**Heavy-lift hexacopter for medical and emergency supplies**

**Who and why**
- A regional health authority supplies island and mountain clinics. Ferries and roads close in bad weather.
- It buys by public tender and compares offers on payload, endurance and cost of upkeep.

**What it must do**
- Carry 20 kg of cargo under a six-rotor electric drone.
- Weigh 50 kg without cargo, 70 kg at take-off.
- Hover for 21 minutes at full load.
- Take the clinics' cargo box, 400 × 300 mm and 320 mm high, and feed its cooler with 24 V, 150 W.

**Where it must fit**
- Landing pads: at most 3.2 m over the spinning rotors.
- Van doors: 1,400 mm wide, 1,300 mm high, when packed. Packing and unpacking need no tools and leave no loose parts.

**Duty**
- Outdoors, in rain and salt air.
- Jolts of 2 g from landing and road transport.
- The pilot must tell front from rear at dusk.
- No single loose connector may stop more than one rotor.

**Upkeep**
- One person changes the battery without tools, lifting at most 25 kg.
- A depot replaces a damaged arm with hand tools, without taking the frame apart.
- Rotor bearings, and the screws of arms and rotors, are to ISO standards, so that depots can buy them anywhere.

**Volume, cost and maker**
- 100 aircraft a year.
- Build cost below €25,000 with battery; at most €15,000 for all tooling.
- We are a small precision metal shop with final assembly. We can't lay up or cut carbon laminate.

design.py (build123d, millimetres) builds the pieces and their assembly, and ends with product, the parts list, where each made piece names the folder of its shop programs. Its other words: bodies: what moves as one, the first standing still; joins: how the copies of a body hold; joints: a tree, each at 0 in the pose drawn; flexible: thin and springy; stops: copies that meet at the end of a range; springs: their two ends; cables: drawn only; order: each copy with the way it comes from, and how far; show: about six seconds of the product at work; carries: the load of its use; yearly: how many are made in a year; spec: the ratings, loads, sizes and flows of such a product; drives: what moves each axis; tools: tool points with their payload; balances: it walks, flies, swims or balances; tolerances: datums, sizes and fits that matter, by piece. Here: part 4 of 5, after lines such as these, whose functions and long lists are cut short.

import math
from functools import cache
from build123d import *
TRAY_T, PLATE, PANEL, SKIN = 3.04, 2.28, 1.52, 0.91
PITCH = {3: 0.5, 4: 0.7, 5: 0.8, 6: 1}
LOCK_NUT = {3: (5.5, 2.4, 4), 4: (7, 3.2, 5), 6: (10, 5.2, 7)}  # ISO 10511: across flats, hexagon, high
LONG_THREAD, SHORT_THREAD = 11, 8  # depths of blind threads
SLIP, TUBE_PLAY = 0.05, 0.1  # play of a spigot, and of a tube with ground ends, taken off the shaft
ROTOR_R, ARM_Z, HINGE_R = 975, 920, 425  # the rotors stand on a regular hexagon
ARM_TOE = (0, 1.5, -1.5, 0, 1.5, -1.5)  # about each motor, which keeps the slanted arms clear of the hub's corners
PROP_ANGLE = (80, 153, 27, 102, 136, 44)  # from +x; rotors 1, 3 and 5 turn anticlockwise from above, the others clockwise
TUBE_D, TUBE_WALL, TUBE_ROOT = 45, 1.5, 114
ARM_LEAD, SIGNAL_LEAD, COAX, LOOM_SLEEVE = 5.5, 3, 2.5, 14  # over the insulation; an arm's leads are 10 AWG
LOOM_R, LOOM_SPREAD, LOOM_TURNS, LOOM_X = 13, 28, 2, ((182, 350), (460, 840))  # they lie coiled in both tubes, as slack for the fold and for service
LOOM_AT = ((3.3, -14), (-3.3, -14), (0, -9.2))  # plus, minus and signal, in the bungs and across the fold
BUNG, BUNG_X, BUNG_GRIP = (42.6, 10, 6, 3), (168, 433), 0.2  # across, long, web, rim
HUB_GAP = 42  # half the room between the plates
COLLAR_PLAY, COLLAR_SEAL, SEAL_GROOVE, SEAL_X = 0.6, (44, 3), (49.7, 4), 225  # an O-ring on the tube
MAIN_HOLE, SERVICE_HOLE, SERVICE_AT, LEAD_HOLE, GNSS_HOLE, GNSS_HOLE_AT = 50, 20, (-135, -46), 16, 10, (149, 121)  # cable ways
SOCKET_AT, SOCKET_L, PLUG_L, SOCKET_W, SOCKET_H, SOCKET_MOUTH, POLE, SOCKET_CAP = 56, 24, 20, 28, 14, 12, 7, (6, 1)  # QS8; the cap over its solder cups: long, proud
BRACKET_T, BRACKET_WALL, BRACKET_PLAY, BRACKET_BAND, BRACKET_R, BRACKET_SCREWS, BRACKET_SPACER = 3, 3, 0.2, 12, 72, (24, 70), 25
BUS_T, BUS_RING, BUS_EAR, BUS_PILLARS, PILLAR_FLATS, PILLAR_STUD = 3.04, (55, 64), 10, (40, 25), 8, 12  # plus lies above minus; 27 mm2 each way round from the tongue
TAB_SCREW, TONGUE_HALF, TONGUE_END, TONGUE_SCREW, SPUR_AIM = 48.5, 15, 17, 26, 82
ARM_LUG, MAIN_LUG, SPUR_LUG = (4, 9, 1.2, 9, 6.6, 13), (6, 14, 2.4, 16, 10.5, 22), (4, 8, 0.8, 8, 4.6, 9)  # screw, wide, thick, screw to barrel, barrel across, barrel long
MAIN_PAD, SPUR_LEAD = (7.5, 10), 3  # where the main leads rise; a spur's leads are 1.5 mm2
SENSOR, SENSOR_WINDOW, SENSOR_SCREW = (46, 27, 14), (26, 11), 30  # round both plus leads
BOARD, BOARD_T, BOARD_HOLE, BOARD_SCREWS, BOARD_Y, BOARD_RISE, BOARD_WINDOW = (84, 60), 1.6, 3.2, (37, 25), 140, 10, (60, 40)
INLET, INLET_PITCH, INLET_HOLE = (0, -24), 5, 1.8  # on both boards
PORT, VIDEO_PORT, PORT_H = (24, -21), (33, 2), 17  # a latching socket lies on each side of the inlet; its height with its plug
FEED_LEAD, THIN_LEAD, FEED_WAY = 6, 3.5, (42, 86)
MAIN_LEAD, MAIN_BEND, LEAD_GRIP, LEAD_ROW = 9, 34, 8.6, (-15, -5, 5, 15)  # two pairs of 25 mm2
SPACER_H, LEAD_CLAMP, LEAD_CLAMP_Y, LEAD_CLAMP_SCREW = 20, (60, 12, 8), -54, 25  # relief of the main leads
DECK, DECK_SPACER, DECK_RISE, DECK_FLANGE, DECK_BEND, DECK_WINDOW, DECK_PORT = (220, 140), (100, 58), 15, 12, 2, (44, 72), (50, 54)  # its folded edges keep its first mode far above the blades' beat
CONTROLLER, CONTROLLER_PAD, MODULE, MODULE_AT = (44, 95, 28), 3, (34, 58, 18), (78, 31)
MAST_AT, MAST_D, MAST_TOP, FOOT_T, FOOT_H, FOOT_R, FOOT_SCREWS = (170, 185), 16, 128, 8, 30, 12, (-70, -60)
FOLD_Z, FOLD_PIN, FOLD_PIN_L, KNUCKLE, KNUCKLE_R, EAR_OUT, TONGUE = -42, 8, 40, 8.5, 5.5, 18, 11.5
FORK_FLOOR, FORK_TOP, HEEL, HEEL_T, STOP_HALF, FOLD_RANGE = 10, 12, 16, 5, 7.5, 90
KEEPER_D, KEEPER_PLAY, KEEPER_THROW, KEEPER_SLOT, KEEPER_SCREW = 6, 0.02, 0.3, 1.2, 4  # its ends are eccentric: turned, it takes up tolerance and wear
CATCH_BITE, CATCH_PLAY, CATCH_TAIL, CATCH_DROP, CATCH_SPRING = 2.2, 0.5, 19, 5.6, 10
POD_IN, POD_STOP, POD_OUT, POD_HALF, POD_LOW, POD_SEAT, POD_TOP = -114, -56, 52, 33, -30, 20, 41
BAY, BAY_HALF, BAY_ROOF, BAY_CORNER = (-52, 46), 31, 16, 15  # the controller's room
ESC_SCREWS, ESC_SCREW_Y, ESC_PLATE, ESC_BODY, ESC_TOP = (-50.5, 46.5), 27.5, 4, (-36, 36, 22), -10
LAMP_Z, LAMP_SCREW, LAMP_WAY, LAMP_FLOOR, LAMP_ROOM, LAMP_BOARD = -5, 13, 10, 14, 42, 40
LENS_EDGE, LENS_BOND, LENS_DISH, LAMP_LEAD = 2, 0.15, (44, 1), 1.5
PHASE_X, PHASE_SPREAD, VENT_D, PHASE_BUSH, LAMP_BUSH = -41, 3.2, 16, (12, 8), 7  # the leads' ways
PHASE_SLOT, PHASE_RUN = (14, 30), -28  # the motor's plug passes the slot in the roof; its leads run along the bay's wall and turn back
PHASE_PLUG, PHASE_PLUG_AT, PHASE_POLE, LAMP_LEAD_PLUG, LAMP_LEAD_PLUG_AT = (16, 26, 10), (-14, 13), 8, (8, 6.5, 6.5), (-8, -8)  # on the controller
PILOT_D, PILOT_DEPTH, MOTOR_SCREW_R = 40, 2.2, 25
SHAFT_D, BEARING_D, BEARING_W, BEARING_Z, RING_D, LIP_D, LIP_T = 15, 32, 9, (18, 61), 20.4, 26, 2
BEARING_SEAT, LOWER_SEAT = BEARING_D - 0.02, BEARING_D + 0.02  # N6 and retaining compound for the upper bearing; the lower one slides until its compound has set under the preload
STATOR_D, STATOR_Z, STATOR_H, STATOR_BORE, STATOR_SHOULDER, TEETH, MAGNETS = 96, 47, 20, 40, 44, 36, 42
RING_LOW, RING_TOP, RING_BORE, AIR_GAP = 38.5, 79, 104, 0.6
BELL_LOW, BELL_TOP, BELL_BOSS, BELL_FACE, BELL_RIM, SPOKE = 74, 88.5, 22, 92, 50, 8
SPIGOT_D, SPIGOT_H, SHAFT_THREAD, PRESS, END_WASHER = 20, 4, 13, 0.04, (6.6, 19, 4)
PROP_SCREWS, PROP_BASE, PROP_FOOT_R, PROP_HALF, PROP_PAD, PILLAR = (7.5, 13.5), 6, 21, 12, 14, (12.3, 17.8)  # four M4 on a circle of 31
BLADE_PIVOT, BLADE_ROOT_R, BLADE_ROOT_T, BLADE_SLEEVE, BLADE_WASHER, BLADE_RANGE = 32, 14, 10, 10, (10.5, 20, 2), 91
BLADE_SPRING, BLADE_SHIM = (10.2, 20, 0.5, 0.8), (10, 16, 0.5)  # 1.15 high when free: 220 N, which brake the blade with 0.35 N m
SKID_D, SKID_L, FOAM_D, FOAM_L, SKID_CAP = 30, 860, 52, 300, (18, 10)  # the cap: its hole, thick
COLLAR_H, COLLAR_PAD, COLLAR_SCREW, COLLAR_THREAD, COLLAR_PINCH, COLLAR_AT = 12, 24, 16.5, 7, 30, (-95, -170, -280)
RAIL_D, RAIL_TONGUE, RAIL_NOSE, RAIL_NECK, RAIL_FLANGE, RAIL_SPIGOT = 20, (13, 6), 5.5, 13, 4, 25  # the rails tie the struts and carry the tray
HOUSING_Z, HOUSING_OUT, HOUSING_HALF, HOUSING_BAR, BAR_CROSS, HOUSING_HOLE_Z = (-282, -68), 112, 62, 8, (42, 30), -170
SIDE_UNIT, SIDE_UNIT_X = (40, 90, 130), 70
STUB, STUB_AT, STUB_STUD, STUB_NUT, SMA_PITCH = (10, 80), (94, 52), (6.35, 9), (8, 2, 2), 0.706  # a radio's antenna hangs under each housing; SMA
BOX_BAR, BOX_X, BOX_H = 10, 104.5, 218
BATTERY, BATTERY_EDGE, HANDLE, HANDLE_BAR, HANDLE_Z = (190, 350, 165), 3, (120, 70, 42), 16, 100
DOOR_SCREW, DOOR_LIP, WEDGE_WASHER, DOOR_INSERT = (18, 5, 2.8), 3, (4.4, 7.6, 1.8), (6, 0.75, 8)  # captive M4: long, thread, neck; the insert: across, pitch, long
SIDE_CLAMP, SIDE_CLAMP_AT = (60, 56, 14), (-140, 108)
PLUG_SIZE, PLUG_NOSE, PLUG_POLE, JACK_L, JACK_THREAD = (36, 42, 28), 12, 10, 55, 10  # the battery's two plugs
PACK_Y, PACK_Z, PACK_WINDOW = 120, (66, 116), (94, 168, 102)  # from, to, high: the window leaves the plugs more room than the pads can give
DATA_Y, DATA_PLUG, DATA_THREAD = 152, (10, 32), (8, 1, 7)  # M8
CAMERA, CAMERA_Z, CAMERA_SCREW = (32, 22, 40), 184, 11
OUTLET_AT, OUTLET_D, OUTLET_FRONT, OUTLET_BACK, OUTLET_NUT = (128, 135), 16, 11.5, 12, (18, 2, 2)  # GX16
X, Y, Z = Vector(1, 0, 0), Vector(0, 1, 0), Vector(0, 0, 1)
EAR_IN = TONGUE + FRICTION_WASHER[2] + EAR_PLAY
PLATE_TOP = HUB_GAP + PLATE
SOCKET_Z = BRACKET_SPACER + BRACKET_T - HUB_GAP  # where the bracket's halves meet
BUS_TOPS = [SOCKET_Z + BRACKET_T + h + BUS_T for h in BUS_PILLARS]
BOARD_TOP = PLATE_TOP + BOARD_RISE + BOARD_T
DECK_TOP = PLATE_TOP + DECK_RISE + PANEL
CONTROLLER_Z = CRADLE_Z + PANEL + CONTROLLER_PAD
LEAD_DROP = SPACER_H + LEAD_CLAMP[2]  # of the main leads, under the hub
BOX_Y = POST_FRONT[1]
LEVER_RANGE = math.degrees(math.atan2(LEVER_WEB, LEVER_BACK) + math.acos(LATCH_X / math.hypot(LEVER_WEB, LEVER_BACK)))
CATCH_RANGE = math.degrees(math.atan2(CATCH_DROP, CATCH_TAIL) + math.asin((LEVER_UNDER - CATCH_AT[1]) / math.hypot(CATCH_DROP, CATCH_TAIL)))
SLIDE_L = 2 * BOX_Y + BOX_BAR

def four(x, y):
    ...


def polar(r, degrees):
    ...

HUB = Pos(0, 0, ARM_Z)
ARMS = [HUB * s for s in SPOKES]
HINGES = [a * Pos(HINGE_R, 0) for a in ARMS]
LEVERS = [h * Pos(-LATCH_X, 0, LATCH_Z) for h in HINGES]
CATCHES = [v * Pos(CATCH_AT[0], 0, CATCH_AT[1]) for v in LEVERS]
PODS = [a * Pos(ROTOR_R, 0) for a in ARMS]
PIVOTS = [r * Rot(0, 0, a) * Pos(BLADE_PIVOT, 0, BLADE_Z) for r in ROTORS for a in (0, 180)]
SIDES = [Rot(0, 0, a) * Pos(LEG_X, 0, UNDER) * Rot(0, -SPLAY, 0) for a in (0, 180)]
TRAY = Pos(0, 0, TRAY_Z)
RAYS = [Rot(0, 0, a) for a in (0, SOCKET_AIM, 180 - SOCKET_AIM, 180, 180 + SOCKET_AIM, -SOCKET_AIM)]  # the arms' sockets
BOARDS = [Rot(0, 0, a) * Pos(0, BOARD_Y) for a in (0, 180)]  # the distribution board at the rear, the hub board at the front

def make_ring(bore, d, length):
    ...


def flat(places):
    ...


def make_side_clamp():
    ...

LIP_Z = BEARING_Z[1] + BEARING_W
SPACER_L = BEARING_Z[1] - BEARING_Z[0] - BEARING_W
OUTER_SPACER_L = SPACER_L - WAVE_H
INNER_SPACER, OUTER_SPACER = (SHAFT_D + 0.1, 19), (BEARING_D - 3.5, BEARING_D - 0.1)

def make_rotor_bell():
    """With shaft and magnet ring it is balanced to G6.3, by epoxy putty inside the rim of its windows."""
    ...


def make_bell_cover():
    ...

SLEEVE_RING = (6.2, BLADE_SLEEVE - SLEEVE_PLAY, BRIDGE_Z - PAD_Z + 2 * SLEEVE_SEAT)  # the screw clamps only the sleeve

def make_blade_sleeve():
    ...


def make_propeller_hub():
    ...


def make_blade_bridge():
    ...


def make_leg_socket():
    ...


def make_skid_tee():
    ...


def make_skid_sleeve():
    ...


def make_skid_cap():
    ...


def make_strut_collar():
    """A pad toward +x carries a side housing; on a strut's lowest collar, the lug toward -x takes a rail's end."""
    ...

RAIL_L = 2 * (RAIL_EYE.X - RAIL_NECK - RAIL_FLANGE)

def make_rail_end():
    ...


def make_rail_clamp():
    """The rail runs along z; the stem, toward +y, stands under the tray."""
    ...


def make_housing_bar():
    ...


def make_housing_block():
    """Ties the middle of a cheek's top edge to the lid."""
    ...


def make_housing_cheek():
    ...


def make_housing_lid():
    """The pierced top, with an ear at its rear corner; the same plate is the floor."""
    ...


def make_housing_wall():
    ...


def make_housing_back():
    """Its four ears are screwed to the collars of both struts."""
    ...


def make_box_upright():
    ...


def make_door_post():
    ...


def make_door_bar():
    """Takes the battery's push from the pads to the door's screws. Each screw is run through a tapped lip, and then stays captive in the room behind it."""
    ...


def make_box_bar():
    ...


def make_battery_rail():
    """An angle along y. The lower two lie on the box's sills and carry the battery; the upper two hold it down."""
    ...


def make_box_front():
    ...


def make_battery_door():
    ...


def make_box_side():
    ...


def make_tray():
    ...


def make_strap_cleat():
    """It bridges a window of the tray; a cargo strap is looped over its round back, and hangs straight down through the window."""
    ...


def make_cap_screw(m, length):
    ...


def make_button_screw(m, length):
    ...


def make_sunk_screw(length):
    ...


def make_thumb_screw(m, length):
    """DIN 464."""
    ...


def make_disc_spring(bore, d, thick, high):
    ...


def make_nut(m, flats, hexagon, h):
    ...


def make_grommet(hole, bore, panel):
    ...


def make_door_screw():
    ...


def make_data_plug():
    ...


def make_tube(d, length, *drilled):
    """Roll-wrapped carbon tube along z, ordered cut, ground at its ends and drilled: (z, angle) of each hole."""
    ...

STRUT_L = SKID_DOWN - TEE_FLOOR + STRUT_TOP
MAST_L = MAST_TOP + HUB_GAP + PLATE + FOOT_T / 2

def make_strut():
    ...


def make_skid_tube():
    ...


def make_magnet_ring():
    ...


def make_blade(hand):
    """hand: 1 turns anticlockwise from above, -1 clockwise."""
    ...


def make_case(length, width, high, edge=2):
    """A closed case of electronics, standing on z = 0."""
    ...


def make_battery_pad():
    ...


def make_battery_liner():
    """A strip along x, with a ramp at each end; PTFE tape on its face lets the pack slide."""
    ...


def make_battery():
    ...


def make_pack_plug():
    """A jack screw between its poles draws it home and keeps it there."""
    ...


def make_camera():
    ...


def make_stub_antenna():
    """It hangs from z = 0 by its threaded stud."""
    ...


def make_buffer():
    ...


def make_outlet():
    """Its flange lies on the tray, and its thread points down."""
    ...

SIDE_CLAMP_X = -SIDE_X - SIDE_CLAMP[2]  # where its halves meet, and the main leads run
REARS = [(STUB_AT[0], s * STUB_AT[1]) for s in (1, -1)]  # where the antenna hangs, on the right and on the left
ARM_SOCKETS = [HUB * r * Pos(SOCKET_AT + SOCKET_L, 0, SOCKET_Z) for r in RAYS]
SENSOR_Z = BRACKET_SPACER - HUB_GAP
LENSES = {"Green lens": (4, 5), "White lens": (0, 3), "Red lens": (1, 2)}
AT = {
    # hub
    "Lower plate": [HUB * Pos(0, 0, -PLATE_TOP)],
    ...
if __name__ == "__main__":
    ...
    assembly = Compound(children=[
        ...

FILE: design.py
        *[p * make_button_screw(6, 16) for p in AT["Shaft screw"]],  # Shaft screw
        *[p * make_rotor_bell() for p in AT["Rotor bell"]],  # Rotor bell
        *[p * make_magnet_ring() for p in AT["Motor magnet ring"]],  # Motor magnet ring
        *[p * make_bell_cover() for p in AT["Bell cover"]],  # Bell cover
        *[p * make_sunk_screw(8) for p in AT["Bell cover screw"]],  # Bell cover screw
        *[p * make_propeller_hub() for p in AT["Propeller hub"]],  # Propeller hub
        *[p * make_cap_screw(4, 16) for p in AT["Propeller hub screw"]],  # Propeller hub screw
        *[p * make_blade_sleeve() for p in AT["Blade sleeve"]],  # Blade sleeve
        *[p * make_disc_spring(*BLADE_SPRING) for p in AT["Blade spring"]],  # Blade spring
        *[p * make_ring(*BLADE_SHIM) for p in AT["Blade shim"]],  # Blade shim
        *[p * make_ring(*BLADE_WASHER) for p in AT["Blade washer"]],  # Blade washer
        *[p * make_blade(1) for p in AT["Propeller blade CCW"]],  # Propeller blade CCW
        *[p * make_blade(-1) for p in AT["Propeller blade CW"]],  # Propeller blade CW
        *[p * make_blade_bridge() for p in AT["Blade bridge"]],  # Blade bridge
        *[p * make_cap_screw(6, 35) for p in AT["Blade screw"]],  # Blade screw
        # landing gear
        *[p * make_leg_socket() for p in AT["Leg socket"]],  # Leg socket
        *[p * make_button_screw(5, 10) for p in AT["Leg socket screw"]],  # Leg socket screw
        *[p * make_strut() for p in AT["Leg strut"]],  # Leg strut
        *[p * make_strut_collar() for p in AT["Strut collar"]],  # Strut collar
        *[p * make_cap_screw(4, 16) for p in AT["Leg pinch screw"]],  # Leg pinch screw
        *[p * make_skid_tee() for p in AT["Skid tee"]],  # Skid tee
        *[p * make_button_screw(4, 6) for p in AT["Tee screw"]],  # Tee screw
        *[p * make_button_screw(4, 6) for p in AT["Skid screw"]],  # Skid screw
        *[p * make_skid_tube() for p in AT["Skid tube"]],  # Skid tube
        *[p * make_skid_sleeve() for p in AT["Skid sleeve"]],  # Skid sleeve
        *[p * make_skid_cap() for p in AT["Skid cap"]],  # Skid cap
        # side housings
        *[p * make_housing_back() for p in AT["Housing back"]],  # Housing back
        *[p * make_housing_wall() for p in AT["Housing wall"]],  # Housing wall
        *[p * make_housing_lid() for p in AT["Housing lid"]],  # Housing lid
        *[p * make_housing_cheek() for p in AT["Housing cheek"]],  # Housing cheek
        *[p * make_housing_bar() for p in AT["Housing bar"]],  # Housing bar
        *[p * make_housing_block() for p in AT["Housing block"]],  # Housing block
        *[p * make_button_screw(3, 8) for p in AT["Housing screw"]],  # Housing screw
        *[p * make_button_screw(3, 8) for p in AT["Collar screw"]],  # Collar screw
        *[p * make_grommet(SERVICE_HOLE, 15, PLATE) for p in AT["Housing grommet"]],  # Housing grommet
        *[p * make_case(*SIDE_UNIT) for p in AT["Payload converter"]],  # Payload converter
        *[p * make_case(*SIDE_UNIT) for p in AT["Video link"]],  # Video link
        *[p * make_stub_antenna() for p in AT["Radio antenna"]],  # Radio antenna
        *[p * make_nut(STUB_STUD[0], *STUB_NUT) for p in AT["Antenna nut"]],  # Antenna nut
        # battery box and tray
        *[p * make_box_upright() for p in AT["Box upright"]],  # Box upright
        *[p * make_door_post() for p in AT["Door post"]],  # Door post
        *[p * make_ring(4, DOOR_INSERT[0], DOOR_INSERT[2]) for p in AT["Door insert"]],  # Door insert
        *[p * make_box_bar() for p in AT["Box bar"]],  # Box bar
        *[p * make_sunk_screw(20) for p in AT["Box top screw"]],  # Box top screw
        *[p * make_cap_screw(4, 20) for p in AT["Box hanging screw"]],  # Box hanging screw
        *[p * make_box_side() for p in AT["Box side"]],  # Box side
        *[p * make_box_front() for p in AT["Box front"]],  # Box front
        *[p * make_button_screw(3, 8) for p in AT["Panel screw"]],  # Panel screw
        *[p * make_battery_door() for p in AT["Battery door"]],  # Battery door
        *[p * make_door_bar() for p in AT["Door bar"]],  # Door bar
        *[p * make_button_screw(3, 8) for p in AT["Door bar screw"]],  # Door bar screw
        *[p * make_ring(*WEDGE_WASHER) for p in AT["Door washer"]],  # Door washer
        *[p * make_door_screw() for p in AT["Door thumb screw"]],  # Door thumb screw
        *[p * make_camera() for p in AT["Camera"]],  # Camera
        *[p * make_side_clamp() for p in AT["Side clamp"]],  # Side clamp
        *[p * make_button_screw(3, 35) for p in AT["Side clamp screw"]],  # Side clamp screw
        *[p * make_nut(3, *LOCK_NUT[3]) for p in AT["Side clamp nut"]],  # Side clamp nut
        *[p * make_button_screw(3, 8) for p in AT["Unit screw"]],  # Unit screw
        *[p * make_tray() for p in AT["Tray"]],  # Tray
        *[p * make_button_screw(3, 20) for p in AT["Tray screw"]],  # Tray screw
        *[p * make_strap_cleat() for p in AT["Strap cleat"]],  # Strap cleat
        *[p * make_button_screw(4, 12) for p in AT["Tray fitting screw"]],  # Tray fitting screw
        *[p * make_buffer() for p in AT["Tray buffer"]],  # Tray buffer
        *[p * make_button_screw(3, 12) for p in AT["Buffer screw"]],  # Buffer screw
        *[p * make_cap_screw(4, 10) for p in AT["Tray stop screw"]],  # Tray stop screw
        *[p * make_nut(4, *LOCK_NUT[4]) for p in AT["Tray stop nut"]],  # Tray stop nut
        *[p * make_outlet() for p in AT["Payload outlet"]],  # Payload outlet
        *[p * make_nut(OUTLET_D, *OUTLET_NUT) for p in AT["Outlet nut"]],  # Outlet nut
        *[p * make_tube(RAIL_D, RAIL_L) for p in AT["Payload rail"]],  # Payload rail
        *[p * make_rail_end() for p in AT["Rail end"]],  # Rail end
        *[p * make_rail_clamp() for p in AT["Rail clamp"]],  # Rail clamp
        *[p * make_cap_screw(4, 16) for p in AT["Rail pinch screw"]],  # Rail pinch screw
        *[p * make_cap_screw(4, 25) for p in AT["Rail end screw"]],  # Rail end screw
        *[p * make_battery_rail() for p in AT["Battery rail"]],  # Battery rail
        *[p * make_sunk_screw(8) for p in AT["Battery rail screw"]],  # Battery rail screw
        *[p * make_battery_liner() for p in AT["Battery liner"]],  # Battery liner
        *[p * make_battery_pad() for p in AT["Battery pad"]],  # Battery pad
        *[p * make_battery() for p in AT["Battery"]],  # Battery
        *[p * make_pack_plug() for p in AT["Pack plug"]],  # Pack plug
        *[p * make_data_plug() for p in AT["Pack data plug"]],  # Pack data plug
        *[p * make_thumb_screw(4, JACK_L) for p in AT["Jack screw"]],  # Jack screw
    ])


# ================================================================ product
AL6061, AL7075, AL5052 = "aluminium 6061-T6", "aluminium 7075-T6", "aluminium 5052-H32"
ANODISED, BLACK, STAINLESS = "#232426 anodised aluminium", "black plastic", "stainless steel"
DARK_STEEL = "blackened steel"  # plated in black zinc-nickel against rain
SHELL = "#303236 plastic"
MOTOR = "frameless outrunner brushless motor 96 x 20, 100 KV, 14S, 36 slots 42 poles, sensorless"
QS8 = "two-pole in-line power connector QS8 with solder cups, 110 A lasting, 180 A peak"
PHASE_CONNECTOR, LAMP_CONNECTOR = "keyed three-pole motor connector with 6 mm contacts, 120 A", "latching two-pole wire connector, 2 A"
SIX = range(6)


def made(folder, material, finish):
    return {"folder": folder, "material": material, "finish": finish}


def standard(name, finish=STAINLESS):
    return {"bought": name, "finish": finish}


def locked(name, finish=STAINLESS):
    """A screw in metal, set with medium thread lock against the rotors' shaking."""
    return standard(name + " thread lock", finish)


def patched(name, finish=STAINLESS):
    """A screw in or near plastic, which thread lock would crack: a nylon patch locks it."""
    return standard(name + " nylon patch", finish)


def bought(name, material, finish, grams, *threads):
    return {"bought": name, "material": material, "finish": finish, "grams": grams, **({"threads": list(threads)} if threads else {})}


def thread(d, start, end, male=False, pitch=None):
    return {"male": male, "d": d, "pitch": pitch or PITCH[d], "from": start, "to": end}


def carbon(d, length):
    grams = math.pi * (d - TUBE_WALL) * TUBE_WALL * length * 0.00155
    return bought(f"roll-wrapped carbon fibre tube {d} x {d - 2 * TUBE_WALL:g}, {length:.0f} long", "carbon fibre", "#303134 plastic", round(grams))


def spacer(length, m=3):
    return bought(f"aluminium round spacer M{m} x {length}, threaded, outside {2 * m}", "aluminium", "plain aluminium", round(0.0064 * m * m * length, 1), thread(m, (0, 0, 0), (0, 0, length)))


def pillar(length):
    return bought(f"insulating pillar M4 x {length}, {PILLAR_FLATS} across flats, with a brass insert and a {PILLAR_STUD} mm stud, 750 V", "PA6-GF30", BLACK, round(2 + 0.07 * length, 1),
                  thread(4, (0, 0, length), (0, 0, length - LONG_THREAD)), thread(4, (0, 0, 0), (0, 0, -PILLAR_STUD), male=True))


def grommet(name, grams):
    return {**bought(name, "rubber", "black rubber", grams), "flexible": True}


def point(place, *p):
    return [round(v, 3) for v in (place * Pos(*(p or (0, 0, 0)))).position]


def direction(place, way):
    return [round(v, 6) + 0.0 for v in (place * Pos(way)).position - place.position]


def copies(name, part=0, parts=1, pick=slice(None)):
    """The names of a piece's copies: all, or one share of them, or some of that share."""
    count = len(AT[name]) // parts
    return [f"{name}-{part * count + i + 1}" for i in range(count)][pick]


def of(k, name, pick=slice(None)):
    """A piece's copies on arm k."""
    return copies(name, k, 6, pick)


def one(k, name):
    return of(k, name)[0]


def blades(k):
    return copies("Propeller blade " + ("CW" if k % 2 else "CCW"), k // 2, 3)


def lens(k):
    return [f"{name}-{arms.index(k) + 1}" for name, arms in LENSES.items() if k in arms]


def joined(how, first, second):
    """Each copy of the longer list with its share of the shorter."""
    count = max(len(first), len(second))
    return [[first[i * len(first) // count], second[i * len(second) // count], how] for i in range(count)]


def all_joined(how, first, second):
    return joined(how, copies(first), copies(second))


def put(names, way=Z, travel=30, frame=None):
    """Steps that bring copies in from way, in their own axes or in frame's; those that come the same way share a step."""
    steps = {}
    for name in names:
        piece, _, number = name.rpartition("-")
        steps.setdefault(tuple(direction(frame or AT[piece][int(number) - 1], way)), []).append(name)
    return [{"put": group, "from": list(side), "travel": travel} for side, group in steps.items()]


def start(names):
    return [{"put": names}]


def group(name, steps, frame, way, travel):
    return [{"group": name, "steps": steps}, {"put": ["@" + name], "from": direction(frame, way), "travel": travel}]


def first(n):
    return slice(n)


def after(n):
    return slice(n, None)

def bodies():
    out = {"frame": []}
    for k in SIX:
        n = k + 1
        out[f"outer arm {n}"] = of(k, "Hinge locating screw", after(2)) + of(k, "Lead bung", after(1)) + lens(k) + [c for name in (
            "Outer hinge half", "Outer tube", "Blade band", "Hinge pinch screw", "Fold bush", "Friction washer", "Keeper pin", "Keeper screw", "Latch rubber", "Pod housing", "Pod cap", "Pod cap screw",
            "Pod locating screw", "Pod cover", "Pod cover screw", "Speed controller", "Phase socket", "Phase plug", "Lamp socket", "Lamp plug", "Controller screw", "Lamp neck",
            "Lamp neck screw", "Lamp cross screw", "Lamp body", "Lamp lead bush", "Lamp board", "Lamp screw", "Stator carrier", "Rim screw", "Motor screw", "Phase lead bush",
            "Motor stator", "Bearing outer ring", "Bearing spring", "Outer spacer") for c in of(k, name)]
        out[f"lever {n}"] = of(k, "Latch lever") + of(k, "Catch pin") + of(k, "Catch spring")
        out[f"catch {n}"] = of(k, "Safety catch")
        out[f"rotor {n}"] = [c for name in (
            "Rotor shaft", "Shaft plug", "Bearing inner ring", "Inner spacer", "Shaft washer", "Shaft screw", "Rotor bell", "Motor magnet ring", "Bell cover", "Bell cover screw",
            "Propeller hub", "Propeller hub screw", "Blade sleeve", "Blade spring", "Blade shim", "Blade washer", "Blade bridge", "Blade screw") for c in of(k, name)]
        for letter, blade in zip("ab", blades(k)):
            out[f"blade {n}{letter}"] = [blade]
    return out


def joints(k):
    n, across = k + 1, direction(ARMS[k], Y)
    back = direction(ARMS[k], -Y)
    return [
        {"name": f"latch {n}", "type": "hinge", "on": "frame", "moves": f"lever {n}", "at": point(LEVERS[k]), "axis": back, "range": [0, round(LEVER_RANGE, 1)],
         "after": {f"catch {n}": round(CATCH_RANGE, 1)}, "holds_by": [one(k, "Safety catch"), one(k, "Outer hinge half")]},
        {"name": f"catch {n}", "type": "hinge", "on": f"lever {n}", "moves": f"catch {n}", "at": point(CATCHES[k]), "axis": back, "range": [0, round(CATCH_RANGE, 1)]},
        {"name": f"fold {n}", "type": "hinge", "on": "frame", "moves": f"outer arm {n}", "at": point(HINGES[k], 0, 0, FOLD_Z), "axis": across, "range": [0, FOLD_RANGE],
         "after": {f"catch {n}": round(CATCH_RANGE, 1), f"latch {n}": round(LEVER_RANGE, 1)}, "holds_by": [one(k, "Latch lever"), one(k, "Keeper pin")]},
        {"name": f"rotor {n}", "type": "hinge", "on": f"outer arm {n}", "moves": f"rotor {n}", "at": point(PODS[k], 0, 0, STATOR_Z), "axis": [0, 0, (-1) ** k]},
        *[{"name": f"blade {n}{letter}", "type": "hinge", "on": f"rotor {n}", "moves": f"blade {n}{letter}", "at": point(PIVOTS[2 * k + i]), "axis": [0, 0, 1],
           "range": [-BLADE_RANGE, BLADE_RANGE], "holds_by": [of(k, "Blade washer")[2 * i + 1], blades(k)[i]]} for i, letter in enumerate("ab")],
    ]


def joins():
    out = joined("snap", copies("Plate grommet", pick=first(3)), ["Lower plate-1"]) + joined("snap", copies("Plate grommet", pick=after(3)), ["Upper plate-1"])  # grommets are filled with silicone
    out += all_joined("press", "Lug nut", "Busbar") + all_joined("press", "Main lug nut", "Busbar")
    out += all_joined("snap", "Controller damper", "Deck") + all_joined("snap", "Controller damper", "Controller cradle")
    out += joined("glue", ["Mast foot-1", "GNSS antenna-1"], ["Mast-1"]) + [[lens(k)[0], one(k, "Lamp body"), "glue"] for k in SIX]  # epoxy; the lenses in neutral silicone
    out += joined("glue", ["Payload converter-1", "Video link-1"], copies("Housing lid")[::2])  # double-sided foam tape
    out += joined("glue", copies("Power module") + ["Radio receiver-1"], ["Deck-1"]) + joined("glue", ["Flight controller-1", "Controller cradle-1"], ["Controller pad-1"])  # tape too
    out += joined("glue", copies("Battery liner"), copies("Battery rail") + copies("Battery rail")[1::2])
    out += joined("glue", copies("Battery pad"), ["Box front-1", "Battery door-1"])
    out += all_joined("press", "Canopy insert", "Canopy tab")  # melted in with a hot tip
    out += joined("press", copies("Lead bung")[::2], copies("Inner tube")) + joined("press", copies("Lead bung")[1::2], copies("Outer tube"))
    for how, rings in (("glue", slice(0, None, 2)), ("press", slice(1, None, 2))):  # the pressed upper ring gets retaining compound too, for when the carrier is hot
        out += joined(how, copies("Bearing outer ring", pick=rings), copies("Stator carrier"))
    for how, pairs in {  # stators, magnet rings and bearings are set in retaining compound for 180 C, tubes in epoxy
        "glue": (("Canopy tab", "Hub skirt"), ("Right arm collar", "Hub skirt"), ("Left arm collar", "Hub skirt"), ("Canopy gasket", "Hub skirt"), ("Inner hinge half", "Inner tube"),
                 ("Latch rubber", "Outer hinge half"), ("Phase lead bush", "Stator carrier"), ("Lamp lead bush", "Lamp body"),
                 ("Phase socket", "Speed controller"), ("Lamp socket", "Speed controller"), ("Motor stator", "Stator carrier"), ("Motor magnet ring", "Rotor bell"),
                 ("Skid tee", "Leg strut"), ("Skid tee", "Skid tube"), ("Skid sleeve", "Skid tube"), ("Skid cap", "Skid sleeve"), ("Rail end", "Payload rail")),
        "snap": (("Main grommet", "Lower plate"), ("Arm grommet", "Hub skirt"), ("Deck grommet", "Deck"), ("Housing grommet", "Housing back")),
        "press": (("Fold bush", "Outer hinge half"), ("Lever pin", "Inner hinge half"), ("Catch pin", "Latch lever"), ("Rotor shaft", "Rotor bell"), ("Shaft plug", "Rotor shaft"),
                  ("Blade band", "Outer tube")),
        "clamp": (("Root socket", "Inner tube"), ("Outer hinge half", "Outer tube"), ("Pod housing", "Outer tube"), ("Pod cap", "Outer tube"), ("Leg socket", "Leg strut"),
                  ("Strut collar", "Leg strut"), ("Rail clamp", "Payload rail")),
    }.items():
        out += [join for a, b in pairs for join in all_joined(how, a, b)]
    return out


def busbar_steps():
    """The sockets come with their pigtails and lugs on. The lower bar goes in first."""
    steps = put(copies("Sensor spacer") + copies("Bracket spacer")) + put(copies("Sensor screw", 0, 2) + copies("Bracket screw")) + put(["Current sensor-1"]) + put(copies("Sensor screw", 1, 2))
    steps += put(copies("Socket bracket", 0, 2), -Z) + put(copies("Arm socket")) + put(copies("Socket bracket", 1, 2)) + put(copies("Plus pillar") + copies("Minus pillar"))
    for k in (1, 0):
        bar = start(copies("Busbar", k, 2)) + put(copies("Lug nut", k, 2) + copies("Main lug nut", k, 2), Z, 10)
        steps += group(f"busbar {k + 1}", bar, HUB, Z, 40) + put(copies("Busbar screw", k, 2)) + put(copies("Arm lug", k, 2))
    return steps + put(copies("Lug washer", pick=first(12))) + put(copies("Lug screw", pick=first(12)))


def hub_steps():
    top = start(["Upper plate-1"]) + put(copies("Plate grommet", pick=after(3))) + put(copies("Deck spacer") + copies("Board spacer"))
    top += put(copies("Deck screw", 0, 2) + copies("Board screw", 0, 2))
    steps = start(["Lower plate-1"]) + put(["Main grommet-1"] + copies("Plate grommet", pick=first(3)))
    steps += put(copies("Hub post")) + put(copies("Post screw", pick=after(8))) + put(copies("Lead clamp spacer")) + put(copies("Lead spacer screw")) + busbar_steps()
    steps += put(copies("Root socket"), Z, 90) + put(copies("Root plate screw", 0, 2))
    steps += put(copies("Leg socket") + ["Mast foot-1"], -Z, 40, HUB) + put(copies("Leg socket screw") + copies("Mast screw"), Z, 95)
    skirt = start(["Hub skirt-1"]) + put(copies("Right arm collar") + copies("Left arm collar"), X) + put(copies("Arm grommet")) + put(copies("Canopy tab"), Z, 20)
    skirt += put(copies("Canopy insert")) + put(copies("Collar seal"), Z, 45)
    steps += group("skirt", skirt, HUB, Z, 110) + put(copies("Skirt screw")) + group("upper plate", top, HUB, Z, 40)
    steps += put(copies("Post screw", pick=first(8)) + copies("Root plate screw", 1, 2))
    return steps + put(["Lead clamp-1"], -Z) + put(["Lead clamp-2"]) + put(copies("Lead clamp screw"))


def arm_steps(k):
    """An arm is built aside from its pod inward, each piece threaded over the controller's leads. It goes into the hub whole, and is plugged in from above."""
    n, arm = k + 1, ARMS[k]
    half = start(of(k, "Outer hinge half")) + put(of(k, "Fold bush")) + put(of(k, "Friction washer")) + put(of(k, "Keeper pin")) + put(of(k, "Keeper screw") + of(k, "Latch rubber"))
    stub = start(of(k, "Inner tube")) + put(of(k, "Inner hinge half"), X, 70) + put(of(k, "Hinge locating screw", first(2)))
    lever = start(of(k, "Latch lever")) + put(of(k, "Catch spring"), -Z) + put(of(k, "Safety catch"), -Z) + put(of(k, "Catch pin"))
    rotor = start(of(k, "Rotor bell")) + put(of(k, "Rotor shaft"), Z, 85) + put(of(k, "Shaft plug")) + put(of(k, "Motor magnet ring"), -Z)
    rotor += put(of(k, "Bell cover")) + put(of(k, "Bell cover screw"))
    low, high = [[{"put": [a, b], "from": [0, 0, -1], "travel": 60}] for a, b in zip(of(k, "Bearing outer ring"), of(k, "Bearing inner ring"))]
    motor = start(of(k, "Stator carrier")) + put(of(k, "Rim screw")) + high + put(of(k, "Outer spacer") + of(k, "Inner spacer"), -Z, 50) + put(of(k, "Bearing spring"), -Z) + low
    motor += put(of(k, "Phase lead bush"), -Z) + put(of(k, "Motor stator"), Z, 35) + group(f"rotor {n}", rotor, arm, Z, 60) + put(of(k, "Shaft washer"), -Z) + put(of(k, "Shaft screw"))
    lamp = start(of(k, "Lamp body")) + put(of(k, "Lamp lead bush")) + put(of(k, "Lamp board")) + put(of(k, "Lamp screw")) + put(lens(k))
    # The phase plug hangs on the motor's leads, drops end first through the slot in the roof, and is pushed home under the pod.
    controller = start(of(k, "Speed controller")) + put(of(k, "Phase socket") + of(k, "Lamp socket")) + put(of(k, "Phase plug") + of(k, "Lamp plug"), X, 12)
    pod = start(of(k, "Pod housing")) + group(f"motor {n}", motor, arm, Z, 40) + put(of(k, "Motor screw"), Z, 50)
    pod += put(of(k, "Lamp neck")) + put(of(k, "Lamp neck screw")) + group(f"lamp {n}", lamp, arm, X, 30) + put(of(k, "Lamp cross screw"))
    pod += group(f"controller {n}", controller, arm, -Z, 40) + put(of(k, "Controller screw")) + put(of(k, "Pod cover")) + put(of(k, "Pod cover screw"))
    steps = start(of(k, "Outer tube")) + group(f"pod {n}", pod, arm, Z, 70) + put(of(k, "Pod cap"), -Z) + put(of(k, "Pod locating screw") + of(k, "Pod cap screw"))
    steps += put(of(k, "Blade band"), -Z, 130) + put(of(k, "Lead bung", after(1)), -Z) + group(f"outer hinge {n}", half, arm, -X, 70) + put(of(k, "Hinge locating screw", after(2)) + of(k, "Hinge pinch screw"))
    steps += group(f"inner arm {n}", stub, arm, -X, 30) + put(of(k, "Fold spring washer")) + put(of(k, "Fold spring")) + put(of(k, "Fold pin"), Z, 60)
    steps += put(of(k, "Fold nut washer")) + put(of(k, "Fold nut")) + put(of(k, "Lead bung", first(1)), -Z, 70)
    steps += [{"group": f"latch {n}", "steps": lever}, {"put": [f"@latch {n}"], "path": [direction(arm, X * (CATCH_BITE + 0.2)), [0, 0, 40]]}] + put(of(k, "Lever pin"), Z, 35)
    plug = {"put": of(k, "Arm plug"), "path": [direction(RAYS[k], way) for way in (X * (SOCKET_MOUTH + 0.5), Z * (SOCKET_H + 4), -X * SOCKET_MOUTH, Z * 2 * HUB_GAP)]}
    return group(f"arm {n}", steps, arm, X, 170) + put(of(k, "Root locating screw")) + put(of(k, "Root pinch screw"), Z, 60) + [plug]


def side_steps(k):
    def here(name, pick=slice(None)):
        return copies(name, k, 2, pick)

    side, screws = SIDES[k], here("Housing screw")
    skid = start(here("Skid tube")) + put(here("Skid tee")[:1], Y, SKID_L / 2) + put(here("Skid tee")[1:], -Y, SKID_L / 2) + put(here("Skid screw"))
    skid += put(here("Skid sleeve"), Z, FOAM_L + 10) + put(here("Skid cap"))
    housing = start(here("Housing back")) + put(here("Housing grommet")) + put(here("Housing bar", first(2)), X) + put(screws[:4])
    housing += put(here("Housing lid")[:1], -Z, 30, side) + put(here("Housing lid")[1:], Z, 30, side) + put(here("Housing bar", slice(2, 4)), X) + put(here("Housing block"), -Z)
    housing += put(screws[8:18]) + put([("Payload converter-1", "Video link-1")[k]], Y, 120) + put(here("Radio antenna"), -Z) + put(here("Antenna nut"))
    housing += put(here("Housing wall")) + put(screws[4:8])
    housing += put(here("Housing cheek")[:1], -Z) + put(here("Housing bar", after(4)), -Y, 130) + put(here("Housing cheek")[1:]) + put(screws[18:])
    steps = put(here("Leg strut"), -Z, 70)
    for level in range(3):
        steps += put(here("Strut collar")[level::3], -Z, STRUT_L, side)
    steps += put(copies("Leg pinch screw")[2 * k:2 * k + 2] + copies("Leg pinch screw")[4 + 4 * k:8 + 4 * k])
    return steps + group(f"skid {k + 1}", skid, side, -Z, 70) + put(here("Tee screw")) + group(f"side housing {k + 1}", housing, side, X, 40) + put(here("Collar screw"))


def box_steps():
    box = start(["Box front-1"]) + put(["Camera-1"]) + put(copies("Unit screw")) + put(copies("Battery pad", 0, 2)) + put(copies("Box upright"), Y) + put(copies("Box bar")[::2], Y, 30, TRAY)
    box += put(copies("Panel screw", pick=after(12))) + put(["Box side-1"]) + put(["Box side-2"], -Z) + put(copies("Door post"), Y) + put(copies("Panel screw", pick=first(12)))
    box += put(copies("Door insert")) + put(copies("Box bar")[1::2], Y, 30, TRAY) + put(copies("Box top screw"))
    box += put(copies("Battery rail"), Y, SLIDE_L + 10, TRAY) + put(copies("Battery rail screw")) + put(copies("Battery liner"), Y, 15)
    tray = start(["Tray-1"]) + put(copies("Strap cleat") + copies("Tray buffer")) + put(copies("Tray fitting screw", pick=first(8)) + copies("Buffer screw"))
    tray += put(["Payload outlet-1"]) + put(["Outlet nut-1"]) + put(copies("Tray stop screw")) + put(copies("Tray stop nut"))
    steps = group("battery box", box, TRAY, -Z, 60) + put(copies("Box hanging screw"))
    steps += put(["Side clamp-1"], -Z) + put(["Side clamp-2"]) + put(copies("Side clamp screw"), Z, 40) + put(copies("Side clamp nut"))
    steps += group("tray", tray, TRAY, -Z, 60) + put(copies("Tray screw"))
    for k in (0, 1):
        rail = start(copies("Payload rail", k, 2)) + put(copies("Rail clamp", k, 2)[:1], X, 100, TRAY) + put(copies("Rail clamp", k, 2)[1:], -X, 100, TRAY)
        rail += put(copies("Rail pinch screw", k, 2)) + put(copies("Rail end", k, 2), -Z)
        steps += group(f"rail {k + 1}", rail, TRAY, -Z, 80)
    return steps + put(copies("Rail end screw") + copies("Tray fitting screw", pick=after(8)))


def closing_steps():
    steps = put(["Distribution board-1", "Hub board-1"]) + put(copies("Board screw", 1, 2)) + put(copies("Main lug") + copies("Spur lug"), Z, 60)
    steps += put(copies("Main lug washer") + copies("Lug washer", pick=after(12))) + put(copies("Main lug screw") + copies("Lug screw", pick=after(12)))
    deck = start(["Deck-1"]) + put(copies("Deck grommet") + copies("Controller damper")) + put(["Controller cradle-1"]) + put(["Controller pad-1"]) + put(["Flight controller-1"])
    steps += group("deck", deck, HUB, Z, 30) + put(copies("Deck screw", 1, 2)) + put(copies("Power module") + ["Radio receiver-1"])
    steps += put(["Canopy gasket-1"], Z, 70) + put(["Canopy-1"], Z, 70) + put(copies("Canopy screw")) + put(["Mast-1"], Z, 40) + put(["GNSS antenna-1"])
    steps += put(copies("Propeller hub")) + put(copies("Propeller hub screw")) + put(copies("Blade sleeve")) + put(copies("Blade spring")) + put(copies("Blade shim"))
    steps += put(copies("Blade washer")[::2]) + put([b for k in SIX for b in blades(k)]) + put(copies("Blade washer")[1::2]) + put(copies("Blade bridge")) + put(copies("Blade screw"), Z, 40)
    door = start(["Battery door-1"]) + put(copies("Door bar")) + put(copies("Door bar screw")) + put(copies("Battery pad", 1, 2))
    steps += put(["Battery-1"], Y, SLIDE_L) + group("door", door, TRAY, Y, 30) + put(copies("Door washer")) + put(copies("Door thumb screw"))
    return steps + put(copies("Pack plug"), X) + put(copies("Jack screw"), Z, JACK_L + 5) + put(["Pack data plug-1"])


# Supply rails and what hangs on them:
# 51.8 V: the battery (175 A in a hover at 70 kg, 650 A in bursts at full thrust) feeds the two busbars by two paths side by side, each a string of cells with its own fuse, an anti-spark plug of 350 A and
#   two leads of 25 mm2 with bolted lugs; either alone carries a hover. With both plugs out everything is isolated, and with the door off the battery slides out on its rails.
#   Each speed controller (120 A; 108 at full thrust) takes it by two bolted pigtails, a QS8 plug and two 10 AWG wires. It drives its motor by a plug and three more, and finds
#   the rotor's angle from their currents. Each board has a spur of its own from the busbars. The distribution board feeds the first power module (0.3 A, fused at 2) and the
#   payload converter (4 A, fused at 10); the hub board feeds the second power module (fused at 2) and the 12 V converter (fused at 1). All four outlets latch, and only
#   those of the two power modules are alike.
# 12 V 1 A: made on the hub board, for the video link and, through that, the camera. Each lamp takes 12 V 0.1 A from its speed controller, by a plug.
# 5 V 6 A: made twice, by the two power modules, each for an input of its own on the flight controller, which runs on either and supplies receiver, current sensor and GNSS antenna.
# Charge: the current sensor lies round both plus leads, and the battery sends its cells' voltages and its temperature by CAN; each has a lead to the flight controller.
# 24 V 7 A: made by the payload converter, for the outlet in the tray.
# Throttle: a PWM lead of its own from the flight controller to each speed controller, so that a fault in one arm stays there. There are no brakes.
# Radio: the receiver, which also stops the motors, and the video link each have a coaxial lead to an antenna under a side housing.
def cable(d, colour, *way):
    """way: (body, frame, point, direction) at each station."""
    return {"d": d, "finish": colour + " plastic", "through": [[body, point(frame, *p), direction(frame, Vector(t).normalized())] for body, frame, p, t in way]}  # silicone


def coil(body, arm, span, angle):
    """The stations of a lead's slack in a tube."""
    quarters = 4 * LOOM_TURNS
    step = (span[1] - span[0]) / (quarters + 1)
    return [(body, arm, (span[0] + step * (i + 0.5), y, z), (2 * step / math.pi, -z, y)) for i in range(1, quarters) for y, z in [polar(LOOM_R, angle + 90 * (i - 1))]]


def deck_port(corner, place):
    """From a side of the flight controller down through a grommet of the deck, as one of three leads."""
    (sx, sy), (x, y) = four(1, 1)[corner], polar(2, 120 * place)
    at = (sx * DECK_PORT[0] + x, sy * DECK_PORT[1] + y)
    way = (((sx * CONTROLLER[0] / 2, sy * (CONTROLLER[1] / 2 - 3 - 4 * place), CONTROLLER_Z + 14), X * sx), ((*at, DECK_TOP + 4), -Z), ((*at, DECK_TOP - 6), -Z))
    return [("frame", HUB, p, t) for p, t in way]


def signal_start(k):
    """Down through the deck, and outside the busbars to arm k."""
    side = k % 3 == 0
    return deck_port((0, 0, 1, 2, 2, 3)[k], side) + [("frame", RAYS[k] * HUB, (84, 26, 28), (0.5, -1, -0.6))] * side + [("frame", ARMS[k], (TUBE_ROOT, 0, 6), (1, 0, -0.3))]


def lug_mouth(place, lug):
    """Where a lead enters the barrel that hangs from a lug."""
    return "frame", place, (lug[3], 0, lug[2] - lug[5]), Z


def arm_cables(k):
    arm, pod, outer = ARMS[k], PODS[k], f"outer arm {k + 1}"
    socket, poles = ARM_SOCKETS[k], (POLE, -POLE)
    lugs = [min(AT["Arm lug"], key=lambda p: math.dist(*flat([p, socket * Pos(-SOCKET_L, y)]))) for y in poles]
    out = [cable(ARM_LEAD, colour, ("frame", socket, (-SOCKET_L, y, 0), -X), ("frame", HUB * RAYS[k], (TAB_SCREW - ARM_LUG[3], y, SOCKET_Z + 3 * ARM_LEAD), Z), lug_mouth(lug, ARM_LUG))
           for colour, y, lug in zip(("red", "black"), poles, lugs)]
    starts = [[("frame", socket, (PLUG_L, y, 0), X), ("frame", arm, (TUBE_ROOT + 25, 0.6 * y, SOCKET_Z), X)] for y in poles] + [signal_start(k)]
    for colour, d, angle, begin, at in zip(("red", "black", "grey"), (ARM_LEAD, ARM_LEAD, SIGNAL_LEAD), (LOOM_SPREAD, -LOOM_SPREAD, 0), starts, LOOM_AT):
        inner_bung, outer_bung = [[(body, arm, (x + t, *at), X) for t in (0, BUNG[1])] for body, x in zip(("frame", outer), BUNG_X)]
        fold = [("frame", arm, (x, *at), X) for x in (LOOM_X[0][1] + 5, HINGE_R - 25)]
        end = [(outer, pod, (x, *polar(LOOM_R + 1.5, angle - 90)), X) for x in (POD_IN, ESC_BODY[0])]
        out.append(cable(d, colour, *begin, *inner_bung, *coil("frame", arm, LOOM_X[0], angle), *fold, *outer_bung, *coil(outer, arm, LOOM_X[1], angle), *end))
    # A braided sleeve guards the leads across the fold, and stiffens them, so that they slide back into the inner tube.
    out.append(cable(LOOM_SLEEVE, "black", *[(body, arm, (x, 0, -LOOM_R), X) for body, x in (("frame", LOOM_X[0][1] + 5), ("frame", HINGE_R - 25), (outer, BUNG_X[1]))]))
    # The motor's leads are 135 to 165 long, so that their plug is pushed home or pulled with the controller held under the pod; stowed, they turn back along the bay's wall.
    plug_x, plug_z = PHASE_PLUG_AT[0] + PHASE_PLUG[0], ESC_TOP + PHASE_PLUG[2] / 2
    for level, angle in enumerate((180, 60, 300)):
        (x, y), z, pole = polar(PHASE_SPREAD, angle), plug_z + 6 * level, PHASE_PLUG_AT[1] + PHASE_POLE * (level - 1)
        bend = (pole - PHASE_RUN) / 2
        way = (((PHASE_X + x, y, STATOR_Z - 4), -Z), ((PHASE_X + x, y, POD_SEAT), -Z), ((PHASE_X + x + 13, y / 2 - 16, z + 1), (1, -1.2, -0.2)), ((plug_x, PHASE_RUN, z), X),
               ((plug_x + bend, PHASE_RUN + bend, max(z - 4, 0)), Y), ((plug_x, pole, plug_z), -X))
        out.append(cable(ARM_LEAD, "black", *[(outer, pod, p, t) for p, t in way]))
    x, y = LAMP_LEAD_PLUG_AT
    for colour, z in (("red", LAMP_LEAD), ("black", -LAMP_LEAD)):
        plug_z = ESC_TOP + LAMP_LEAD_PLUG[2] / 2 + z
        way = (((x + LAMP_LEAD_PLUG[0], y, plug_z), X), ((ESC_BODY[1] - 12, 2 * y, plug_z), X), ((ESC_BODY[1] + 2, y, LAMP_Z + z), Y), ((BAY[1], 0, LAMP_Z + z), X),
               ((POD_OUT + LAMP_FLOOR, 0, LAMP_Z + z), X))
        out.append(cable(1.4, colour, *[(outer, pod, p, t) for p, t in way]))
    return out


def frame_cables():
    def hub(p, t):
        return "frame", HUB, p, t

    def tray(p, t):
        return "frame", TRAY, p, t

    def side(k, y, z, way=1):
        """Through a side housing's grommet, into its unit or (way = -1) out of it."""
        return [("frame", SIDES[k], (x, y, HOUSING_HOLE_Z + z), X * way) for x in (COLLAR_PAD - 6, SIDE_UNIT_X - SIDE_UNIT[0] / 2)][::way]

    def down(dy, drop):
        """Through both hub plates and on to the left housing."""
        x, y = SERVICE_AT[0] - 1, SERVICE_AT[1] + dy
        return [hub((x, y, PLATE_TOP + 8), -Z), hub((x, y, -PLATE_TOP - 30), -Z), hub((x - 2, y, -180), -Z), hub((x - 45, y + 14, -drop), (-1, 0.5, 0))]

    def to_antenna(k, *way):
        """Inside a side housing."""
        return [("frame", SIDES[k], p, t) for p, t in (*way, ((*REARS[k], HOUSING_Z[0] + 40), -Z), ((*REARS[k], HOUSING_Z[0] + STUB_STUD[1]), -Z))]

    over, unit, port = BOX_H - LEAD_DROP, DECK_TOP + MODULE[2] / 2, CONTROLLER_Z + 14
    fc, run, out = CONTROLLER[0] / 2, SIDE_CLAMP_X, []
    low, high = (SIDE_CLAMP_AT[1] + s * SIDE_CLAMP[1] / 2 for s in (-1, 1))
    for k, x in enumerate(LEAD_ROW):  # from a plug, through both clamps, to a busbar
        s, y, bend = (1, -1)[k % 2], SIDE_CLAMP_AT[0] - x, MAIN_BEND + x - LEAD_ROW[0]
        pad, lug = (math.copysign(MAIN_PAD[0], x), s * MAIN_PAD[1]), AT["Main lug"][2 * (k % 2) + (x < 0)]
        out.append(cable(MAIN_LEAD, ("red", "black")[k % 2], tray((run, PACK_Y - PLUG_SIZE[2] / 2, PACK_Z[1 - k // 2] + s * PLUG_POLE), -Y), tray((run, y + bend, low - bend), -Y),
                         tray((run, y, low), Z), tray((run, y, high), Z), tray((run, y, over - MAIN_BEND), Z), tray((run + MAIN_BEND, y, over), X), tray((x - bend, y, over), X),
                         tray((x, y + bend, over), Y), tray((x, pad[1] - MAIN_BEND, over), Y), tray((*pad, over + MAIN_BEND), Z), lug_mouth(lug, MAIN_LUG)))
    for k, lug in enumerate(AT["Spur lug"]):  # from a busbar to a board's inlet
        s, board = (1, -1)[k // 2], HUB * BOARDS[(k + k // 2) % 2]
        x, y, top = s * INLET_PITCH / 2, INLET[1], BOARD_TOP + 3 * SPUR_LEAD
        way = (((4 * x, y - 18, HUB_GAP + 3), Z), ((3 * x, y - 18, top), Z), ((x, y, top), -Z), ((x, y, BOARD_TOP), -Z))
        out.append(cable(SPUR_LEAD, ("red", "black")[k // 2], ("frame", lug, (SPUR_LUG[3] + SPUR_LUG[5], 0, SPUR_LUG[4] / 2), X), *[("frame", board, p, t) for p, t in way]))
    port_y, port_z = BOARD_Y + PORT[1], BOARD_TOP + PORT_H
    for s in (1, -1):  # from each board to a power module, and from that to the flight controller
        x, y = -MODULE_AT[0], s * (MODULE_AT[1] + MODULE[1] / 2)
        out.append(cable(THIN_LEAD, "red", hub((-PORT[0], s * port_y, BOARD_TOP), Z), hub((-PORT[0], s * port_y, port_z), Z), hub((-PORT[0] - 14, s * (port_y - 8), port_z + 13), (-1, -0.6 * s, 0)),
                         hub((x, y + s * 12, unit), -Y * s), hub((x, y, unit), -Y * s)))
        out.append(cable(THIN_LEAD, "black", hub((x + MODULE[0] / 2, s * 12, unit), X), hub((-fc, s * 12, port - 6), X)))
    out.append(cable(SIGNAL_LEAD, "black", hub((MODULE_AT[0] - MODULE[0] / 2, 10, unit), -X), hub((fc, 10, port - 6), -X)))
    x = SENSOR[0] / 2 - 3
    out.append(cable(SIGNAL_LEAD, "black", *deck_port(0, 2), hub((36, 36, HUB_GAP + 2), (-0.6, -1, 0)), hub((x, MAIN_PAD[1], BUS_TOPS[0] - 5), -Z), hub((x, MAIN_PAD[1], SENSOR_Z + SENSOR[2]), -Z)))
    x, y, z = SERVICE_AT[0] + 5, SERVICE_AT[1], sum(PACK_Z) / 2
    out.append(cable(THIN_LEAD, "black", tray((-BATTERY[0] / 2 - DATA_PLUG[1], DATA_Y, z), -X), tray((-142, DATA_Y - 8, z + 22), (0, -0.6, 1)), tray((-134, 40, over - 15), -Y),
                     tray((x, y + 20, over - 8), -Y), hub((x, y, -PLATE_TOP - 6), Z), hub((x, y, PLATE_TOP + 8), Z), hub((-100, -30, port - 4), (1, 0.3, 0)), hub((-fc, -22, port + 6), X)))
    out.append(cable(4, "black", hub((fc - 8, CONTROLLER[1] / 2, port), Y), hub((50, 72, port - 4), X), hub((122, 102, unit + 3), (1, 0.7, -0.2)), hub((*GNSS_HOLE_AT, PLATE_TOP + 3), -Z),
                     hub((*GNSS_HOLE_AT, -PLATE_TOP - 12), -Z), hub((160, 152, -82), (1, 3, 0)), hub((*MAST_AT, -PLATE_TOP - FOOT_T - 3), Z), hub((*MAST_AT, MAST_TOP), Z)))
    x, y = GNSS_HOLE_AT[0], GNSS_HOLE_AT[1] - 4.5
    out.append(cable(COAX, "black", hub((MODULE_AT[0] + 8, MODULE[1] / 2, unit), Y), hub((128, 88, unit), (1, 1.3, -0.1)), hub((x, y, PLATE_TOP + 3), -Z), hub((x, y, -PLATE_TOP - 6), -Z),
                     tray((134, 85, 150), (-0.1, -1, -1.3)), tray((155, 32, 60), (0.6, -0.7, -1)), tray((195, 4, 40), (1, -0.3, 0.1)), side(0, 0, -4)[0],
                     *to_antenna(0, ((38, 18, -176), Y), ((41, 42, -182), (0.4, 1, -0.3)), ((62, 53, -192), (1, 0, -0.6)))))
    top = HOUSING_Z[0] + SKIN + SIDE_UNIT[2]
    out.append(cable(COAX, "black", *to_antenna(1, ((SIDE_UNIT_X + 10, -30, top), Z), ((SIDE_UNIT_X + 17, -41, top + 13), (0.6, -1, 0)), ((*REARS[1], top), -Z))))
    x, y = -VIDEO_PORT[0], -BOARD_Y - VIDEO_PORT[1]
    out.append(cable(THIN_LEAD, "black", hub((x, y, BOARD_TOP), Z), hub((x, y, BOARD_TOP + 8), Z), hub((x - 14, y + 8, BOARD_TOP + 22), (-1, 0.6, 0)), hub((-124, -62, DECK_TOP + 12), (-0.7, 1, -0.3)),
                     *down(-4.5, 244), *side(1, -3.5, 2)))
    out.append(cable(6, "black", hub((-fc, -32, port), -X), hub((-105, SERVICE_AT[1] + 3.5, port), (-1, -0.1, 0)), *down(3.5, 228), *side(1, 3.5, 2)))
    out.append(cable(4, "black", tray((0, -BOX_Y - BOX_BAR / 2 - PANEL, CAMERA_Z), Y), tray((0, -BOX_Y + 2, CAMERA_Z), Y), tray((-30, -160, over + 10), -X), tray((-100, -158, over + 12), -X),
                     tray((-146, -110, over - 20), (-0.3, 1, -1)), tray((-165, -48, 38), (-0.5, 0.6, -1)), tray((-200, -8, 22), (-1, 0.3, 0.2)), *side(1, 0, -4)))
    out.append(cable(FEED_LEAD, "black", hub((PORT[0], port_y, BOARD_TOP), Z), hub((PORT[0], port_y, port_z), Z), hub((*FEED_WAY, port_z), -Z), hub((*FEED_WAY, -PLATE_TOP - 4), -Z),
                     tray((FEED_WAY[0] + 8, FEED_WAY[1] - 26, over), (0.3, -1, 0)), tray((112, -40, over), (1, -0.3, 0)),
                     tray((140, -50, over - 40), -Z), tray((142, -50, 85), -Z), tray((182, -32, 30), (1, 0.5, 0)), *side(0, -3.5, 2)))
    out.append(cable(FEED_LEAD, "black", *side(0, 3.5, 2, -1), tray((195, 12, 56), (-1, 0.6, 0.2)), tray((158, 60, 76), (-0.4, 1, 0.1)), tray((134, 112, 66), (-0.3, 1, -0.6)),
                     tray((*OUTLET_AT, 28), -Z), tray((*OUTLET_AT, OUTLET_BACK), -Z)))
    return out


def tolerances():
    def held(*features, datums=()):
        return {"general": "ISO 2768-mK", **({"datums": [list(p) for p in datums]} if datums else {}), "features": list(features)}

    def fit(d, z, size, x=0, **more):
        return {"at": [x + d / 2, 0, z], "size": size, **more}

    def face(*at, by):
        return {"at": list(at), "place": by}

    pivots, seat = (BLADE_PIVOT, -BLADE_PIVOT), BEARING_Z[1] + BEARING_W / 2
    return {
        "Stator carrier": held(fit(BEARING_SEAT, seat, "JS6", ra=0.8), fit(LOWER_SEAT, BEARING_Z[0] + 5, "H6", ra=0.8), fit(STATOR_BORE - SLIP, STATOR_Z + 10, "h7", position=0.04),
                               fit(PILOT_D - SLIP, POD_SEAT - 0.7, "h7", position=0.04), datums=((0, MOTOR_SCREW_R, POD_SEAT), (BEARING_SEAT / 2, 0, seat))),
        "Pod housing": held(fit(PILOT_D, POD_SEAT - 1.4, "H8")),
        "Rotor shaft": held(fit(SHAFT_D, STATOR_Z, "h6", ra=0.8), fit(SHAFT_D + PRESS, RING_TOP, "js6"), fit(SPIGOT_D - SLIP, BELL_FACE + 2, "h7", position=0.03)),
        "Rotor bell": held(fit(SHAFT_D, RING_TOP, "JS7"), fit(RING_BORE - SLIP, RING_TOP - 2, "h7", position=0.04), datums=((SPIGOT_D / 2 - 1, 0, LIP_Z), (SHAFT_D / 2, 0, RING_TOP))),
        "Inner spacer": held(face(sum(INNER_SPACER) / 4, 0, SPACER_L, by=0.05)),
        "Outer spacer": held(face(sum(OUTER_SPACER) / 4, 0, OUTER_SPACER_L, by=0.05)),
        "Propeller hub": held(fit(SPIGOT_D, PROP_BASE / 2, "H7"), *[fit(BLADE_SLEEVE, PROP_PAD - 2, "H7", x, position=0.02) for x in pivots]),
        "Blade bridge": held(*[fit(BLADE_SLEEVE, 2, "H7", x, position=0.02) for x in pivots]),
        "Blade sleeve": held(fit(SLEEVE_RING[1], SLEEVE_RING[2] / 2, "h7"), face(4, 0, SLEEVE_RING[2], by=0.03)),
        "Keeper pin": held(fit(KEEPER_D - KEEPER_PLAY, 0, "h7")),
        "Inner hinge half": held(*[face(0, s * EAR_IN, FOLD_Z + 6, by=0.02) for s in (1, -1)]),
        "Outer hinge half": held(*[face(0, s * TONGUE, FOLD_Z + 7, by=0.02) for s in (1, -1)]),
    }


def each(joint, value):
    return {f"{joint} {k + 1}": value for k in SIX}


def parked(turns):
    """Each rotor after so many turns, with its blade pivots across the arm."""
    return {f"rotor {k + 1}": 360 * turns + (-1) ** k * (90 - PROP_ANGLE[k] + 60 * k + ARM_TOE[k]) % 360 for k in SIX}


def blades_at(angle):
    return {f"blade {k + 1}{letter}": s * angle for k in SIX for letter, s in zip("ab", (1, -1))}


product = {
    "name": "Heavy-lift hexacopter logistics drone",
    "yearly": 100,
    "pieces": {
        # hub
        "Lower plate": made("lower_plate", AL7075, ANODISED),
        "Upper plate": made("upper_plate", AL7075, ANODISED),

        "Hub post": made("hub_post", AL6061, ANODISED),
        "Post screw": locked("ISO7380 M4x10"),
        "Root socket": made("root_socket", AL6061, ANODISED),
        "Root pinch screw": locked("ISO4762 M4x16", DARK_STEEL),
        "Root plate screw": locked("ISO7380 M5x10"),
        "Root locating screw": locked("ISO7380 M4x25"),
        "Hub skirt": made("hub_skirt", "ASA", SHELL),
        "Right arm collar": made("right_arm_collar", "PA12", SHELL),
        "Left arm collar": made("left_arm_collar", "PA12", SHELL),
        "Arm grommet": grommet("rubber edge ring for a 48 mm hole, bore 45, 2.2 mm panel", 4),
        "Collar seal": {**standard(f"ORING {COLLAR_SEAL[0]}x{COLLAR_SEAL[1]}", "black rubber"), "material": "rubber EPDM"},
        "Skirt screw": patched("ISO7380 M3x10"),
        "Canopy tab": made("canopy_tab", "PA12", BLACK),
        "Canopy insert": standard("INSERT M3x4", "brass"),
        "Canopy": made("canopy", "ASA", "#4b4d53 plastic"),
        "Canopy gasket": bought("self-adhesive EPDM foam tape 5 x 3", "foam", "black rubber", 3),
        "Canopy screw": patched("ISO7380 M3x6", DARK_STEEL),
        "Main grommet": grommet("blind rubber grommet for a 50 mm hole, 2.3 mm panel", 10),
        "Plate grommet": grommet("rubber grommet for a 20 mm hole, 20 x 15, 2.3 mm panel", 2.2),
        # busbars, boards and avionics
        "Lead clamp spacer": spacer(SPACER_H),
        "Lead spacer screw": locked("ISO7380 M3x8"),
        "Lead clamp": made("lead_clamp", "PA12", BLACK),
        "Lead clamp screw": patched("ISO7380 M3x20"),
        "Sensor spacer": spacer(BRACKET_SPACER),
        "Current sensor": bought("Hall current sensor 900 A, 5 V 0.1 W, window 26 x 11", "PBT-GF30", "#2a4f9c plastic", 45),
        "Sensor screw": patched("ISO7380 M3x8"),
        "Bracket spacer": spacer(BRACKET_SPACER, 4),
        "Bracket screw": locked("ISO7380 M4x10"),
        "Socket bracket": made("socket_bracket", "PA12", BLACK),
        "Arm socket": bought(QS8, "PA6", BLACK, 20),
        "Arm plug": bought(QS8, "PA6", BLACK, 18),
        "Plus pillar": pillar(BUS_PILLARS[0]),
        "Minus pillar": pillar(BUS_PILLARS[1]),
        "Busbar": made("busbar", "copper", "tin-plated copper"),
        "Busbar screw": patched("ISO7380 M4x10"),
        "Lug nut": standard("CLINCH M4"),
        "Main lug nut": standard("CLINCH M6"),
        "Arm lug": bought("right-angle tubular crimp lug 6 mm2, M4, sleeved", "copper", "tin-plated copper", 3),
        "Spur lug": bought("insulated crimp ring terminal 1.5 mm2, M4", "copper", "tin-plated copper", 0.8),
        "Main lug": bought("right-angle tubular crimp lug 25 mm2, M6, sleeved", "copper", "tin-plated copper", 13),
        "Lug washer": bought("conical spring washer M4, 4.3 x 9 x 1, DIN 6796", "stainless spring steel", STAINLESS, 0.39),
        "Lug screw": standard("ISO4762 M4x8"),
        "Main lug washer": bought("conical spring washer M6, 6.4 x 14 x 1.5, DIN 6796", "stainless spring steel", STAINLESS, 1.4),
        "Main lug screw": standard("ISO4762 M6x12"),
        "Board spacer": spacer(BOARD_RISE),
        "Distribution board": made("distribution_board", "FR4", "green plastic"),
        "Hub board": made("hub_board", "FR4", "green plastic"),
        "Board screw": patched("ISO7380 M3x6"),
        "Deck spacer": spacer(DECK_RISE),
        "Deck": made("deck", AL5052, ANODISED),
        "Deck screw": locked("ISO7380 M3x8"),
        "Deck grommet": grommet("rubber grommet for a 16 mm hole, 16 x 12, 1.5 mm panel", 1.2),
        "Controller damper": {**bought("silicone damping ball 14 x 12 for 8 mm holes, 0.8 N/mm", "silicone", "#3b78c2 rubber", 1.8), "flexible": True},
        "Controller cradle": made("controller_cradle", AL5052, ANODISED),
        "Controller pad": made("controller_pad", "foam", "black rubber"),
        "Flight controller": bought("flight controller 5 V 3 W, three inertial sensors, barometer, two supply inputs, current input, CAN, eight PWM outputs, latching sockets", "aluminium", "dark grey paint", 90),
        "Power module": bought("power module, 14S in, 5 V 6 A out, with voltage sensing", "aluminium", BLACK, 45),
        "Radio receiver": bought("radio receiver 2.4 GHz 5 V 1 W, with a socket for an outside antenna", "ABS", BLACK, 30),
        "Mast foot": made("mast_foot", AL6061, ANODISED),
        "Mast screw": locked("ISO7380 M3x10"),
        "Mast": carbon(MAST_D, MAST_L),
